**Kick-off: bare frame for a five-inch racing quadcopter**

Our dealers want a frame for pilots who build their own camera-flown racing quadcopters. We supply the frame only; the pilot adds everything else. Plan on 300 a year. Dealers should be able to sell it at about €45, so bought material and hardware must stay within €15 a set.

It must take:
- four motors, 230 mm apart on the diagonal. Each is 28 mm across, with M3 holes on 16 × 16 or 16 × 19 mm crosses and a 7 mm shaft clip underneath. Each pulls up to 14 N and turns at up to 30,000 rpm;
- 127 mm propellers, running 21 to 24 mm above the motor seats;
- 36 mm square boards with M3 holes on a 30.5 mm square, stacked up to 25 mm high;
- a flight camera up to 28 mm wide and 20 g, with M2 side screws and a 14 mm lens, tilting from level to 50°;
- a video aerial of up to 15 g on a 1/4-36 socket, pointing back or up;
- a battery of up to 190 g on two 20 mm straps, and an action camera of up to 120 g at the nose on a 15 mm strap.

The finished aircraft weighs about 650 g.

Targets:
- Frame mass 130 g at most, and height 45 mm at most over everything.
- A motor seat rises no more than 1 mm at full thrust, so that the flight controller can hold the aircraft steady.
- The battery and aerial leads can be tied clear of the propellers.
- The pilot builds it with one hand tool, and can open it for the boards without other parts falling out.
- It lives outdoors, lands in wet grass and crashes often.

We are a small sheet-routing shop. There is no money for moulds, and one person cuts and packs every set.

**Design reasoning**

**What the frame has to bear**

Four motors at 14 N lift a 650 g aircraft at 56 / 0.65 = 86 m/s², gravity included. The battery then presses down with 0.19 × 86 = 16 N, and the action camera with 10 N. The hardest case is each arm, a cantilever with 14 N at its end. Mass, stiffness and cost pull against each other there.

**Getting four propellers round a narrow body**

1. *An equal motor square.* A 230 mm diagonal puts the motors 162.6 mm apart both ways, with 35.6 mm between propeller tips. A stretched layout, 150 mm across, would push the propeller circles 1.5 mm into the nose posts. On the square they pass those posts by 3.3 mm.

2. *Arms 30° off the cross axis.* An arm aimed at the centre at 45° runs 87 mm from the motor to the side of the 39 mm body. At 30° it runs 71 mm. Deflection grows with the cube of length, so the longer arm would bend nearly twice as far.

3. *One base with its four arms.* Separate arms are cheaper to replace, but they need clamped overlaps, a second floor plate and more screws to cut, count and pack. I accept that a broken arm costs a whole base.

**Choosing the sheet**

4. *Carbon-epoxy, 3.5 mm, for the base.* The arm is about 22 mm wide where it starts to blend into the body, 57 mm from the motor. The stress there is 14 × 57 / (22 × 3.5² / 6) = 18 MPa. Phenolic laminate, which is cheap, stands roughly 100 MPa.

   Stiffness is worse. I take a 20 × 3.5 mm strip, 66 mm long, which is halfway between that blend and the post behind it. At 7 GPa it rises 14 × 66³ / (3 × 7000 × 71) = 2.7 mm. That misses the 1 mm target, and so I look at the ways out:
   - 5.5 mm phenolic reaches it, but adds some 35 g to a 108 g kit.
   - 2.5 mm aluminium reaches it, but adds some 25 g and stays bent after a crash.
   - Carbon-epoxy of the same thickness, with fibres running evenly in all directions, is about six times as stiff and reaches it. Cloth laid square to the body would not do, as the arms lie 30° off its fibres. I expect the base blank alone to use up the €15.

   I choose this carbon-epoxy and report the cost as a miss, because steady, safe flight comes first. The rear arms rise 2.7 / 6 = 0.45 mm. At the front the nearest post stands further back, which makes the strip 72 mm long and the rise 0.45 × (72 / 66)³ = 0.6 mm. Unlike phenolic, carbon conducts. A note in each set therefore tells the pilot to stand the boards on nylon spacers and to sleeve wires that cross the base's edge. Whether the base screens the aerial is to be tested.

5. *Phenolic laminate, all of it 1.5 mm, for everything else.* It is cheap, and it insulates the aerial's socket. The top plate spans 63.5 mm between posts under the battery. Even with all 16 N at the middle, the stress is 16 × 63.5 / 4 / (40 × 1.5² / 6) = 17 MPa.

**Room for boards, and a lid that comes off**

6. *Two decks on eight bought posts.* Stock M3 × 30 aluminium posts leave 5 mm over the tallest board stack; 25 mm posts would leave none. With 35 mm posts the height would be 47.7 mm over the battery pad, beyond the limit. One pair stands at the nose, one behind the camera, one behind the boards and one at the tail. The board bay is 57 mm long between posts, and its sides are open for motor wires.

7. *Uprights without screws.* Two camera plates and an antenna plate stand between the decks on tabs. In the base each tab is a push fit, 0.02 mm tight, so the uprights stay put when the lid is off. The top plate's slots have 0.05 mm of play, so it lifts away. The uprights are 30.1 mm tall against 30 mm posts, and the screws nip them by the difference. Brackets would add parts and screws.

**Letting the lens look up**

8. *A forked nose.* The camera pivots midway between the decks, 15 mm below the top plate. The notch ends 2.3 mm ahead of the pivot. A 14 mm lens touches its end where (15 cos θ − 7) / sin θ = 2.3, at 54°. Each camera plate has three 3 mm holes, so the pilot can also set the camera 4.6 mm further back or lower.

**Loads and leads on top**

9. *Local bumpers.* The fork and tail take knocks when the craft tumbles. A 3 mm top plate would add about 11 g; a nose and a tail bumper of 1.5 mm add about 4 g. They also cover the uprights' slots.

10. *Straps and pad.* Two 41.5 mm slots take both battery straps side by side. Between them lies a strip of self-adhesive foam, 30 × 68 mm and 6 mm thick. Without it, a pack longer than the 56 mm between bumper and screw heads would rest on the heads, which stand up to 3.15 mm above the top plate. The pad lifts it 2.85 mm over them. A cross slot behind the nose takes the action camera's strap.

11. *Leads and aerial.* Two ears on the right side hold the battery lead, with a tie slot in each. The aerial points back through the antenna plate or up through the tail, where a notch and two tie slots hold its lead.

**Making**

- Fix the sheet to a spoil board, cut the holes first and the outline last.
- Cut the carbon-epoxy under dust extraction and wear a mask, as its dust harms the lungs and can short electrics.
- Gauge each lot of 1.5 mm sheet, which varies by 0.1 mm, and cut the tab slots to suit.
- Drill 1.2 mm reliefs at slot corners, so that square tabs seat.
- Turn the uprights over once, to chamfer their tabs on all sides.
- Buy the posts and sixteen M3 × 8 stainless button-head screws.
- Buy the foam as a 30 mm strip, and cut it to 68 mm with a knife.

**Assembly and service**

1. Screw the eight posts to the base from below, with medium threadlocker. Each screw reaches 4.5 mm into its post.
2. Fit motors and boards.
3. Push the three uprights down to their shoulders, and hang the camera between its two plates.
4. Lower the top plate over the chamfered tabs and lay on both bumpers.
5. Drive the eight upper screws crosswise to 0.4 N m, with low-strength threadlocker, so that they come loose before the lower ones.
6. Stick the foam pad to the top plate between the strap slots. It stays there when the plate comes off.

To reach the boards, take out the upper screws and lift off the bumpers and top plate.

**Check against the brief**

- Motors, boards, camera width and aerial socket: met. The motor slots take both hole crosses, and an 8 mm hole clears the shaft clip. A 28 mm camera fills its bay exactly. The base has the boards' 30.5 mm hole square, and 6.5 mm holes take the aerial socket's 6.35 mm thread.
- Propeller clearance: met at rest, 3.3 mm at the nose posts. At full thrust a phenolic arm would lean the propeller in by at least 1.5 mm, which leaves 1.8 mm at best, and a blade that strikes a post can shatter. Carbon-epoxy cuts the lean to a sixth, at least 0.25 mm, which leaves 3 mm at best; to be tested. The fork lies only 1.1 mm outside the propeller's circle, but at least 6 mm above it.
- Board height: met, 30 mm.
- Mass: met, about 118 g against 130 g, of which the battery pad is 2 g.
- Height: met, 42.7 mm over the battery pad. The top plate lies 8.3 mm below the 45 mm limit, so the pad can be no thicker than that.
- 1 mm rise: met by the sums, about 0.45 mm at the rear arms and 0.6 mm at the front, where no post stands right behind the arm. I estimate that the arms ring at 120 to 170 Hz, which the motors pass through on every run-up. No frame should be sold for flying until the base is tested at every speed from idle to full thrust.
- Tilt to 50°: met for the lens on the first hole, at 54°. The rear hole stops at about 40°. Whether the camera's case clears the decks isn't shown; it must be worked out from the case's height and depth, which the brief doesn't give.
- Battery: the load is met, at 17 MPa of roughly 100. The straps fit, and the pad holds a long pack clear of the screw heads. A crash can still squash the foam, drive the heads into a lithium pack and set it alight, so no set may be released until drop tests show that 6 mm is thick enough to prevent it.
- Action camera: the load is met. Even without the bumper, on the 13 mm of fork left beside the uprights' slots, the stress is 10 × 43.2 / 4 / (13 × 1.5² / 6) = 22 MPa, where phenolic stands roughly 100. Its strap may crowd the lens at steep tilt; to be tested. At 50° the lens leaves it 0.9 mm at most, so a thicker strap needs a deeper notch.
- Leads: met, with tie points at the side and tail, which hold them 32 and 18 mm outside the propeller circles.
- One tool: met for the frame itself with a 2 mm key; the camera's M2 screws and the aerial socket's nut may need their own.
- Nothing loose when open: to be tested. The push fits may wear, and a round post may still turn with its upper screw and come off the lower one, although the lower one is locked harder.
- Wet grass and crashes: to be tested. The thin plates are phenolic, which takes up some water at cut edges, and is much weaker than carbon-epoxy. Wet carbon can also corrode the aluminium posts where their anodising is worn.
- 300 a year without moulds: no piece needs a mould. One person would cut and pack about six sets a week; whether the hours suffice isn't shown until one set is timed.
- €15 a set: **missed**, as I expect, though not yet costed. The phenolic sheet, the single thin gauge and the stock posts serve it, but the carbon-epoxy base blank alone should use it up. May a set cost more?

design.py (build123d, millimetres) builds the pieces and their assembly, and ends with product, the parts list, where each made piece names the folder of its shop programs. Its other words: bodies: what moves as one, the first standing still; joins: how the copies of a body hold; joints: a tree, each at 0 in the pose drawn; order: each copy with the way it comes from, and how far; carries: the load of its use; yearly: how many are made in a year; spec: the ratings, loads, sizes and flows of such a product; tools: tool points with their payload.

FILE: design.py
"""The nose points to -y."""

from math import cos, radians, sin, sqrt, tan

from build123d import *

# Corners are (x, y, radius). A symmetric outline is listed for its +x half.

# ---- Sheet
LAMINATE = "phenolic laminate"
BASE_LAMINATE = "quasi-isotropic carbon fibre epoxy laminate"  # stiff along the arms too, which lie off the body's axes
EDGE_BREAK = 0.15  # routed on the upper edge of each outline and strap slot, and the other edges are tumbled; drawn square
BASE_T = 3.5
PLATE_T = 1.5  # sold to 0.1 either way: each lot is gauged, and the tab slots follow this size
M3_CLEAR = 3.2  # ISO 273 fine
SMA_D = 6.5  # takes an SMA bulkhead socket, 1/4-36

# ---- Button head screw, ISO 7380 M3
THREAD_D, THREAD_PITCH = 3, 0.5
SCREW_L = 8
HEAD_D, HEAD_H, HEAD_RIM, HEAD_FLAT_D, HEAD_R = 5.7, 1.65, 0.35, 2.8, 2.5
SOCKET_AF, SOCKET_DEPTH = 2, 1.1
SCREW_TIP = 0.35

# ---- Standoff: a stock stepped post, M3 at both ends
POST_L = 30  # within 0.05 either way
COLLAR_D, COLLAR_L = 6.3, 6.5
WAIST_D, CONE_L = 5.1, 2.5
POST_EDGE = 0.2
TAP_DEPTH = 8
CORE_D, CORE_DEPTH, CORE_POINT = 2.5, 10, 140
MOUTH = 0.3  # lead-in for the screw
NOSE_POST, CAMERA_POST, STACK_POST, TAIL_POST = (12.5, -68.7), (15.2, -25.5), (19, 38), (7.8, 70)

# ---- Tabs and their slots
TAB_W = 3.5
TAB_BELOW, TAB_ABOVE = 3, PLATE_T - 0.1  # the upper ones stop short of the bumpers
TAB_LEAD = 0.4  # chamfer on all four sides of a tab's end
TAB_GRIP = 0.02  # along and across: a push fit in the base, so that the uprights stand square while the top is off
TAB_PLAY = 0.05  # along and across in the top plate, which lifts off for service
SHOULDER_NIP = 0.1  # the uprights are taller than the posts, so the screws draw base and top plate tight onto their shoulders
RELIEF_D, RELIEF_IN = 1.2, 0.5
BASE_SEAT = (TAB_W - TAB_GRIP, PLATE_T - TAB_GRIP)
TOP_SEAT = (TAB_W + TAB_PLAY, PLATE_T + TAB_PLAY)
UPRIGHT_H = POST_L + SHOULDER_NIP

# ---- Base
DIAGONAL = 230
MOTOR = DIAGONAL / 2 / sqrt(2)
ARM_ANGLE = 30
PAD = [(-19.4, 8.4, 12), (-10, 14.5, 15), (17, 18, 15.5)]  # neck, shoulder and tip: along the arm from the motor, and across
WAIST = (19.6, 28.5, 42)  # where the body's side sweeps into an arm
BASE_NOSE = [(24.8, -59, 12), (13.5, -75.6, 9.5)]  # hollow at the front arm's root, cheek
BASE_PROW = (0, -77, 60)
BASE_TAIL = [(21.8, 57.9, 11), (7.2, 79.5, 13)]  # hollow at the rear arm's root, tip
SHAFT_HOLE_D = 8
MOTOR_PATTERN = (16, 19)  # takes the 16 x 19 and 16 x 16 M3 cross patterns of 22 and 23 mm motors
STACK = 30.5  # the 30.5 x 30.5 M3 pattern of flight controllers and power boards
WINDOW, WINDOW_R, WINDOW_PITCH, WINDOWS = 10.4, 3, 15.2, 5
SLOT_W = 3.2
NOSE_SLOT = (0, -69, -45)  # x, from y, to y
TAIL_SLOT = (0, 45.5, 73.5)
BAY_SLOT = (6.4, 49, 59)

# ---- Top plate and bumpers
LENS_R, LENS_Y = 9, -60
FORK_Y = -72.7
FORK = [(LENS_R, LENS_Y + LENS_R, LENS_R), (LENS_R, FORK_Y, 3), (18, FORK_Y, 5.5)]  # the top plate's and the nose bumper's
FORK_ROOT = (18.9, -26)
DECK_X = 23.2
DECK = [(*FORK_ROOT, 2), (DECK_X, -22, 5), (DECK_X, 41, 4), (17.2, 44, 3)]  # the battery's seat
TAIL_ROOT = (14, 59.8)
TAIL = [(11, 75.5, 20), (6.3, 81.8, 6), (3, 82.6, 1)]  # the top plate's and the tail bumper's
TAIL_NOTCH = (0, 78.6, 2.5)
TAIL_LEAD_Y = 83.5  # middle of an aerial lead that is tied into the notch
AERIAL_Y = 72.2
STRAP_SLOT = (18.8, -10, 31.5)
TIE_W, TIE_L = 2, 2.8
DECK_TIE_Y, DECK_HOLE_Y, DECK_HOLE_D = -14.5, -20, 1.8
TAIL_TIE_R, TAIL_TIE_ANGLE = 5.4, 41
MOUNT_SLOT, MOUNT_SLOT_W, MOUNT_RELIEF_IN = (4.2, 50.4, 60.6), 2, 0.38  # two square-ended slots behind the battery
EAR = [(-DECK_X, 11.3, 2), (-29.8, 5.8, 1.6)]  # two, on the right side only
EAR_NOTCH = (-24.2, 0, 4)
LEAD_X = -30.4  # middle of the battery lead that is tied between the ears
LEAD_TIE_R, LEAD_TIE_ANGLE = 7.6, 44
BUMPER_LOBE_Y, BUMPER_NOTCH_Y = -21.3, -30.4
NOSE_BUMPER_REAR = [(19, BUMPER_LOBE_Y, 4), (11.3, BUMPER_LOBE_Y, 4), (9.2, BUMPER_NOTCH_Y, 1.2)]
CROSS_SLOT = (19, 3)  # for the action camera's strap: through the top plate, in the nose bumper's notch
TAIL_BUMPER_SAG, TAIL_BUMPER_R = 2, 1.5

# ---- Battery pad: foam strip between the strap slots, higher than the screw heads
BATTERY_PAD_W, BATTERY_PAD_L, BATTERY_PAD_T = 30, 68, 6
BATTERY_PAD_Y = 14

# ---- Camera plate: along the body from the pivot, and up from the base
CAMERA_BAY = 28  # takes a cased flight camera up to 28 mm wide, a narrower one with washers
CAMERA_Y, CAMERA_L = -48.7, 29.4
CAMERA_HOLE_D, CAMERA_HOLE_PITCH = 3, 4.6
CAMERA_FRONT_KNEE, CAMERA_FRONT_WAIST = (5.2, 4), (0.7, 4.8)  # knee: height, radius; waist: place, radius
CAMERA_REAR_KNEE, CAMERA_REAR_WAIST = (4.2, 4), (6, 7.3)
CAMERA_ARCH = [(-9, 4.4, 4.5), (8.7, 8.8, 6.3)]  # between the legs, below and above

# ---- Antenna plate
ANTENNA_Y, ANTENNA_W = 64, 20.5
ANTENNA_HOLE_Z = 17
ARCH_W, ARCH_H = 6.6, 9

# ---- Heights and places
BASE_Z = HEAD_H
FLOOR_Z = BASE_Z + BASE_T
UPRIGHT_Z = FLOOR_Z - SHOULDER_NIP / 2  # drawn into both plates, which give by the nip
TOP_Z = FLOOR_Z + POST_L
DECK_Z = TOP_Z + PLATE_T
BUMPER_Z = DECK_Z + PLATE_T
CAMERA_X = (CAMERA_BAY + PLATE_T) / 2
CAMERA_TAB = (CAMERA_L - TAB_W) / 2
ANTENNA_TAB_X = (ANTENNA_W - TAB_W) / 2  # flush with the plate's sides


def pairs(*places):
    """Each place and its twin on the other side."""
    return [(side * x, y) for x, y in places for side in (1, -1)]


POSTS = pairs(NOSE_POST, CAMERA_POST, STACK_POST, TAIL_POST)


def flipped(corners):
    """The same corners on the other side, walked the other way."""
    return [(-x, y, r) for x, y, r in reversed(corners)]


def outline(corners):
    """The face inside a closed run of rounded corners."""
    with BuildSketch(mode=Mode.PRIVATE) as shape:
        with BuildLine():
            FilletPolyline([c[:2] for c in corners], radius=[c[2] for c in corners], close=True)
        make_face()
    face = shape.face()
    return face if face.normal_at().Z > 0 else -face


def on_arm(along, across, r):
    """A corner of the rear left arm, from its motor."""
    a = radians(ARM_ANGLE)
    return MOTOR + along * cos(a) - across * sin(a), MOTOR + along * sin(a) + across * cos(a), r


def long_slots(x, start, end):
    """A lengthwise slot on the centre line, or one on each side."""
    with BuildSketch(mode=Mode.PRIVATE) as slots:
        with Locations(pairs((x, (start + end) / 2)) if x else (0, (start + end) / 2)):
            SlotOverall(end - start, SLOT_W, rotation=90)
    return slots.sketch


def relieved_slot(length, width, relief_length, relief_width):
    """A square-ended slot along x, with a drilled relief at each corner."""
    with BuildSketch(mode=Mode.PRIVATE) as slot:
        Rectangle(length, width)
        with GridLocations(relief_length, relief_width, 2, 2):
            Circle(RELIEF_D / 2)
    return slot.sketch


def tab_slots(length, width):
    """Seats of the camera and antenna plates, at the same places in the base and the top plate."""
    slot = relieved_slot(length, width, length - 2 * RELIEF_IN, width)
    with BuildSketch(mode=Mode.PRIVATE) as slots:
        with Locations(pairs((CAMERA_X, CAMERA_Y - CAMERA_TAB), (CAMERA_X, CAMERA_Y + CAMERA_TAB))):
            add(slot, rotation=90)
        with Locations(pairs((ANTENNA_TAB_X, ANTENNA_Y))):
            add(slot)
    return slots.sketch


def tie_slots(centre, way, radius, angle):
    """Two slots for a cable tie round the notch at centre; way points into the plate."""
    with BuildSketch(mode=Mode.PRIVATE) as slots:
        with Locations(centre):
            with PolarLocations(radius, 2, way - angle, 2 * angle, endpoint=True):
                SlotOverall(TIE_L, TIE_W, rotation=90)
    return slots.sketch


def tail_cuts():
    """What passes through both the top plate and the tail bumper: tie slots and aerial hole."""
    with BuildSketch(mode=Mode.PRIVATE) as cuts:
        with Locations((0, AERIAL_Y)):
            Circle(SMA_D / 2)
        add(tie_slots((0, TAIL_LEAD_Y), -90, TAIL_TIE_R, TAIL_TIE_ANGLE))
    return cuts.sketch


def tabs(places):
    """An upright plate's tabs, below and above each place."""
    with BuildSketch(mode=Mode.PRIVATE) as shape:
        for x in places:
            with Locations((x, 0)):
                Rectangle(TAB_W, TAB_BELOW, align=(Align.CENTER, Align.MAX))
            with Locations((x, UPRIGHT_H)):
                Rectangle(TAB_W, TAB_ABOVE, align=(Align.CENTER, Align.MIN))
    return shape.sketch


def tab_ends(plate):
    """The edges round the ends of an upright plate's tabs."""
    rows = plate.edges().group_by(Axis.Y)
    return rows[0] + rows[-1]


def make_base():
    rear_arm = [WAIST, *[on_arm(u, -v, r) for u, v, r in PAD], *[on_arm(u, v, r) for u, v, r in reversed(PAD)]]
    front_arm = [(x, -y, r) for x, y, r in reversed(rear_arm)]
    half = [*reversed(BASE_NOSE), *front_arm, *rear_arm, *BASE_TAIL]
    inner, outer = (d / 2 for d in MOTOR_PATTERN)
    with BuildPart() as base:
        with BuildSketch():
            add(outline([BASE_PROW, *half, *flipped(half)]))
        extrude(amount=BASE_T)

        with BuildSketch():  # motor seats
            for sx, sy in ((1, 1), (-1, 1), (-1, -1), (1, -1)):
                with Locations((sx * MOTOR, sy * MOTOR)):
                    Circle(SHAFT_HOLE_D / 2)
                    with PolarLocations((inner + outer) / 2, 4, sx * sy * ARM_ANGLE + 45):
                        SlotCenterToCenter(outer - inner, M3_CLEAR)
        extrude(amount=BASE_T, mode=Mode.SUBTRACT)

        with BuildSketch():  # floor openings
            with GridLocations(0, WINDOW_PITCH, 1, WINDOWS):
                RectangleRounded(WINDOW, WINDOW, WINDOW_R)
            for slot in (NOSE_SLOT, TAIL_SLOT, BAY_SLOT):
                add(long_slots(*slot))
            add(tab_slots(*BASE_SEAT))
        extrude(amount=BASE_T, mode=Mode.SUBTRACT)

        with Locations(POSTS):
            Hole(M3_CLEAR / 2)
        with GridLocations(STACK, STACK, 2, 2):
            Hole(M3_CLEAR / 2)
    return base.part


def make_top_plate():
    ears = [*EAR, EAR_NOTCH, *[(x, -y, r) for x, y, r in reversed(EAR)]]
    front, rear = FORK + DECK[:2], [*DECK[2:], *TAIL]
    x, start, end = MOUNT_SLOT
    mount = relieved_slot(end - start, MOUNT_SLOT_W, end - start - 2 * MOUNT_RELIEF_IN, MOUNT_SLOT_W - 2 * MOUNT_RELIEF_IN)
    with BuildPart() as top:
        with BuildSketch():
            add(outline([*front, *rear, TAIL_NOTCH, *flipped(rear), *ears, *flipped(front)]))
        extrude(amount=PLATE_T)

        with BuildSketch():  # straps, ties and aerial
            add(long_slots(*STRAP_SLOT))
            with Locations((0, BUMPER_NOTCH_Y + CROSS_SLOT[1] / 2)):
                SlotOverall(*CROSS_SLOT)
            with Locations(pairs((STRAP_SLOT[0], DECK_TIE_Y))):
                SlotOverall(TIE_L, TIE_W, rotation=90)
            add(tie_slots((LEAD_X, 0), 0, LEAD_TIE_R, LEAD_TIE_ANGLE))
            with Locations(pairs((x, (start + end) / 2))):
                add(mount, rotation=90)
            add(tail_cuts())
            add(tab_slots(*TOP_SEAT))  # under the bumpers
        extrude(amount=PLATE_T, mode=Mode.SUBTRACT)

        with Locations(POSTS):
            Hole(M3_CLEAR / 2)
        with Locations(pairs((STRAP_SLOT[0], DECK_HOLE_Y))):
            Hole(DECK_HOLE_D / 2)
    return top.part


def make_nose_bumper():
    half = FORK + NOSE_BUMPER_REAR
    with BuildPart() as bumper:
        with BuildSketch():
            add(outline(half + flipped(half)))
        extrude(amount=PLATE_T)
        with Locations(pairs(NOSE_POST, CAMERA_POST)):
            Hole(M3_CLEAR / 2)
    return bumper.part


def make_tail_bumper():
    x, y = TAIL_ROOT
    half = [(x, y, 0), *TAIL]
    hollow_r = (x**2 + TAIL_BUMPER_SAG**2) / (2 * TAIL_BUMPER_SAG)
    with BuildPart() as bumper:
        with BuildSketch() as plan:
            add(outline([*half, TAIL_NOTCH, *flipped(half)]))
            with Locations((0, y + TAIL_BUMPER_SAG - hollow_r)):
                Circle(hollow_r, mode=Mode.SUBTRACT)
            fillet(plan.vertices().group_by(Axis.Y)[0], TAIL_BUMPER_R)
            add(tail_cuts(), mode=Mode.SUBTRACT)
        extrude(amount=PLATE_T)
        with Locations(pairs(TAIL_POST)):
            Hole(M3_CLEAR / 2)
    return bumper.part


def make_battery_pad():
    with BuildPart() as pad:
        with BuildSketch():
            Rectangle(BATTERY_PAD_W, BATTERY_PAD_L)
        extrude(amount=BATTERY_PAD_T)
    return pad.part


def make_camera_plate():
    """Lies flat: x runs to the rear, y up."""
    end, middle = CAMERA_L / 2, UPRIGHT_H / 2
    (front_x, *_), (rear_x, *_) = CAMERA_ARCH
    legs = [(-end, *CAMERA_FRONT_KNEE), (-end, 0, 0), (front_x, 0, 0), *CAMERA_ARCH, (rear_x, 0, 0), (end, 0, 0), (end, *CAMERA_REAR_KNEE)]
    upper_legs = [(x, UPRIGHT_H - y, r) for x, y, r in reversed(legs)]
    front_waist, rear_waist = ((x, middle, r) for x, r in (CAMERA_FRONT_WAIST, CAMERA_REAR_WAIST))
    with BuildPart() as plate:
        with BuildSketch():
            add(outline([front_waist, *legs, rear_waist, *upper_legs]))
            add(tabs((-CAMERA_TAB, CAMERA_TAB)))
        extrude(amount=PLATE_T)
        chamfer(tab_ends(plate), TAB_LEAD)
        with Locations((0, middle)):
            with GridLocations(CAMERA_L - 2 * (TAB_W + RELIEF_IN), UPRIGHT_H, 2, 2):
                Hole(RELIEF_D / 2)
            with Locations((0, 0), (CAMERA_HOLE_PITCH, 0), (0, -CAMERA_HOLE_PITCH)):
                Hole(CAMERA_HOLE_D / 2)
    return plate.part


def make_antenna_plate():
    """Lies flat: x runs across the body, y up."""
    with BuildPart() as plate:
        with BuildSketch():
            Rectangle(ANTENNA_W, UPRIGHT_H, align=(Align.CENTER, Align.MIN))
            SlotOverall(2 * ARCH_H, ARCH_W, rotation=90, mode=Mode.SUBTRACT)
            add(tabs((-ANTENNA_TAB_X, ANTENNA_TAB_X)))
        extrude(amount=PLATE_T)
        chamfer(tab_ends(plate), TAB_LEAD)
        with Locations((0, UPRIGHT_H / 2)):
            with GridLocations(ANTENNA_W - 2 * (TAB_W + RELIEF_IN), UPRIGHT_H, 2, 2):
                Hole(RELIEF_D / 2)
        with Locations((0, ANTENNA_HOLE_Z)):
            Hole(SMA_D / 2)
    return plate.part


def make_standoff():
    collar, waist, thread, core = COLLAR_D / 2, WAIST_D / 2, THREAD_D / 2, CORE_D / 2
    bore = [(0, CORE_DEPTH + core / tan(radians(CORE_POINT / 2))), (core, CORE_DEPTH), (core, TAP_DEPTH), (thread, TAP_DEPTH), (thread, MOUTH), (thread + MOUTH, 0)]
    skin = [(collar - POST_EDGE, 0), (collar, POST_EDGE), (collar, COLLAR_L), (waist, COLLAR_L + CONE_L)]
    lower = bore + skin
    with BuildPart() as post:
        with BuildSketch(Plane.XZ):
            Polygon(*lower, *[(r, POST_L - z) for r, z in reversed(lower)], align=None)
        revolve(axis=Axis.Z)
    return post.part


def make_screw():
    shank = THREAD_D / 2
    with BuildPart() as screw:
        with BuildSketch(Plane.XZ):
            with BuildLine():
                Polyline((HEAD_FLAT_D / 2, HEAD_H), (0, HEAD_H), (0, -SCREW_L), (shank - SCREW_TIP, -SCREW_L), (shank, SCREW_TIP - SCREW_L), (shank, 0), (HEAD_D / 2, 0), (HEAD_D / 2, HEAD_RIM))
                RadiusArc((HEAD_FLAT_D / 2, HEAD_H), (HEAD_D / 2, HEAD_RIM), HEAD_R)
            make_face()
        revolve(axis=Axis.Z)
        with BuildSketch(Plane.XY.offset(HEAD_H)):
            RegularPolygon(SOCKET_AF / 2, 6, major_radius=False)
        extrude(amount=-SOCKET_DEPTH, mode=Mode.SUBTRACT)
    return screw.part


if __name__ == "__main__":
    camera_plate, standoff, screw = make_camera_plate(), make_standoff(), make_screw()
    assembly = Compound(children=[
        Location((0, 0, BASE_Z)) * make_base(),  # Base-1
        *[Location((x, y, FLOOR_Z)) * standoff for x, y in POSTS],  # Standoff
        *[Location((x - PLATE_T / 2, CAMERA_Y, UPRIGHT_Z), (90, 90, 0)) * camera_plate for x in (CAMERA_X, -CAMERA_X)],  # Camera plate
        Location((0, ANTENNA_Y + PLATE_T / 2, UPRIGHT_Z), (90, 0, 0)) * make_antenna_plate(),  # Antenna plate-1
        Location((0, 0, TOP_Z)) * make_top_plate(),  # Top plate-1
        Location((0, 0, DECK_Z)) * make_nose_bumper(),  # Nose bumper-1
        Location((0, 0, DECK_Z)) * make_tail_bumper(),  # Tail bumper-1
        Location((0, BATTERY_PAD_Y, DECK_Z)) * make_battery_pad(),  # Battery pad-1
        *[Location((x, y, BASE_Z), (180, 0, 0)) * screw for x, y in POSTS],  # Screw
        *[Location((x, y, DECK_Z if (x, y) in pairs(STACK_POST) else BUMPER_Z)) * screw for x, y in POSTS],  # Screw
    ])

CARBON = {"material": BASE_LAMINATE, "finish": "#5a595c plastic"}
PHENOLIC = {"material": LAMINATE, "finish": "#5a595c plastic"}
UP, DOWN = [0, 0, 1], [0, 0, -1]
POST_THREADS = [
    {"male": False, "d": THREAD_D, "pitch": THREAD_PITCH, "from": [0, 0, 0], "to": [0, 0, TAP_DEPTH]},
    {"male": False, "d": THREAD_D, "pitch": THREAD_PITCH, "from": [0, 0, POST_L], "to": [0, 0, POST_L - TAP_DEPTH]},
]
COUNT = len(POSTS)
UPRIGHTS = ["Camera plate-1", "Camera plate-2", "Antenna plate-1"]
THRUST = 14  # N, the most that one 2306, 2450 KV motor gives with a five-inch propeller on four cells
BATTERY_KG, ACTION_CAMERA_KG, AIRCRAFT_KG = 0.19, 0.12, 0.65
FULL_THROTTLE = 4 * THRUST / AIRCRAFT_KG  # m/s2

product = {
    "name": "Quadcopter frame",
    "yearly": 300,
    "pieces": {
        "Base": {"folder": "base", **CARBON},
        "Top plate": {"folder": "top_plate", **PHENOLIC},
        "Nose bumper": {"folder": "nose_bumper", **PHENOLIC},
        "Tail bumper": {"folder": "tail_bumper", **PHENOLIC},
        "Camera plate": {"folder": "camera_plate", **PHENOLIC},
        "Antenna plate": {"folder": "antenna_plate", **PHENOLIC},
        "Standoff": {"bought": f"stepped aluminium standoff M{THREAD_D} x {POST_L}, female-female, clear anodised", "material": "aluminium 6061-T6", "finish": "polished aluminium", "grams": 1.8, "threads": POST_THREADS},
        "Screw": {"bought": f"ISO7380 M{THREAD_D}x{SCREW_L}", "finish": "stainless steel"},
        "Battery pad": {"bought": f"self-adhesive closed-cell EVA foam strip {BATTERY_PAD_W} x {BATTERY_PAD_T}, cut to {BATTERY_PAD_L}", "material": "EVA foam", "finish": "#2b2b2d plastic", "grams": 2},
    },
    # The kit has no motors, boards or cables, and nothing in it moves: the builder's rotors and camera go on its seats.
    "bodies": {"frame": ["Base-1"]},
    "joins": [*[[upright, "Base-1", "press"] for upright in UPRIGHTS], ["Battery pad-1", "Top plate-1", "glue"]],
    "joints": [],
    "order": [
        {"put": ["Base-1"]},
        {"put": [f"Standoff-{k + 1}" for k in range(COUNT)], "from": UP, "travel": 10},
        {"put": [f"Screw-{k + 1}" for k in range(COUNT)], "from": DOWN, "travel": 15},
        {"put": UPRIGHTS, "from": UP, "travel": 40},
        {"put": ["Top plate-1"], "from": UP, "travel": 10},
        {"put": ["Nose bumper-1", "Tail bumper-1"], "from": UP, "travel": 10},
        {"put": [f"Screw-{COUNT + k + 1}" for k in range(COUNT)], "from": UP, "travel": 15},
        {"put": ["Battery pad-1"], "from": UP, "travel": 15},
    ],
    "tools": [  # no tool points, but the seats of the battery and the action camera
        {"on": "Battery pad-1", "at": [0, (STRAP_SLOT[1] + STRAP_SLOT[2]) / 2, DECK_Z + BATTERY_PAD_T], "payload_kg": BATTERY_KG},
        {"on": "Nose bumper-1", "at": [0, (NOSE_POST[1] + CAMERA_POST[1]) / 2 + LENS_R, BUMPER_Z], "payload_kg": ACTION_CAMERA_KG},
    ],
    "carries": [  # at full throttle
        {"on": ["Top plate-1"], "newtons": round(BATTERY_KG * FULL_THROTTLE)},
        {"on": ["Nose bumper-1"], "newtons": round(ACTION_CAMERA_KG * FULL_THROTTLE)},
    ],
    "spec": {
        "grams": 118,
        "size": [197, 197, 43],
        "mates": [["Base-1", f"holes {STACK}"]],
        "loads": [{"on": "Base-1", "newtons": THRUST, "way": UP, "at": [x, y, FLOOR_Z]} for x, y in pairs((MOTOR, MOTOR), (MOTOR, -MOTOR))],
    },
}
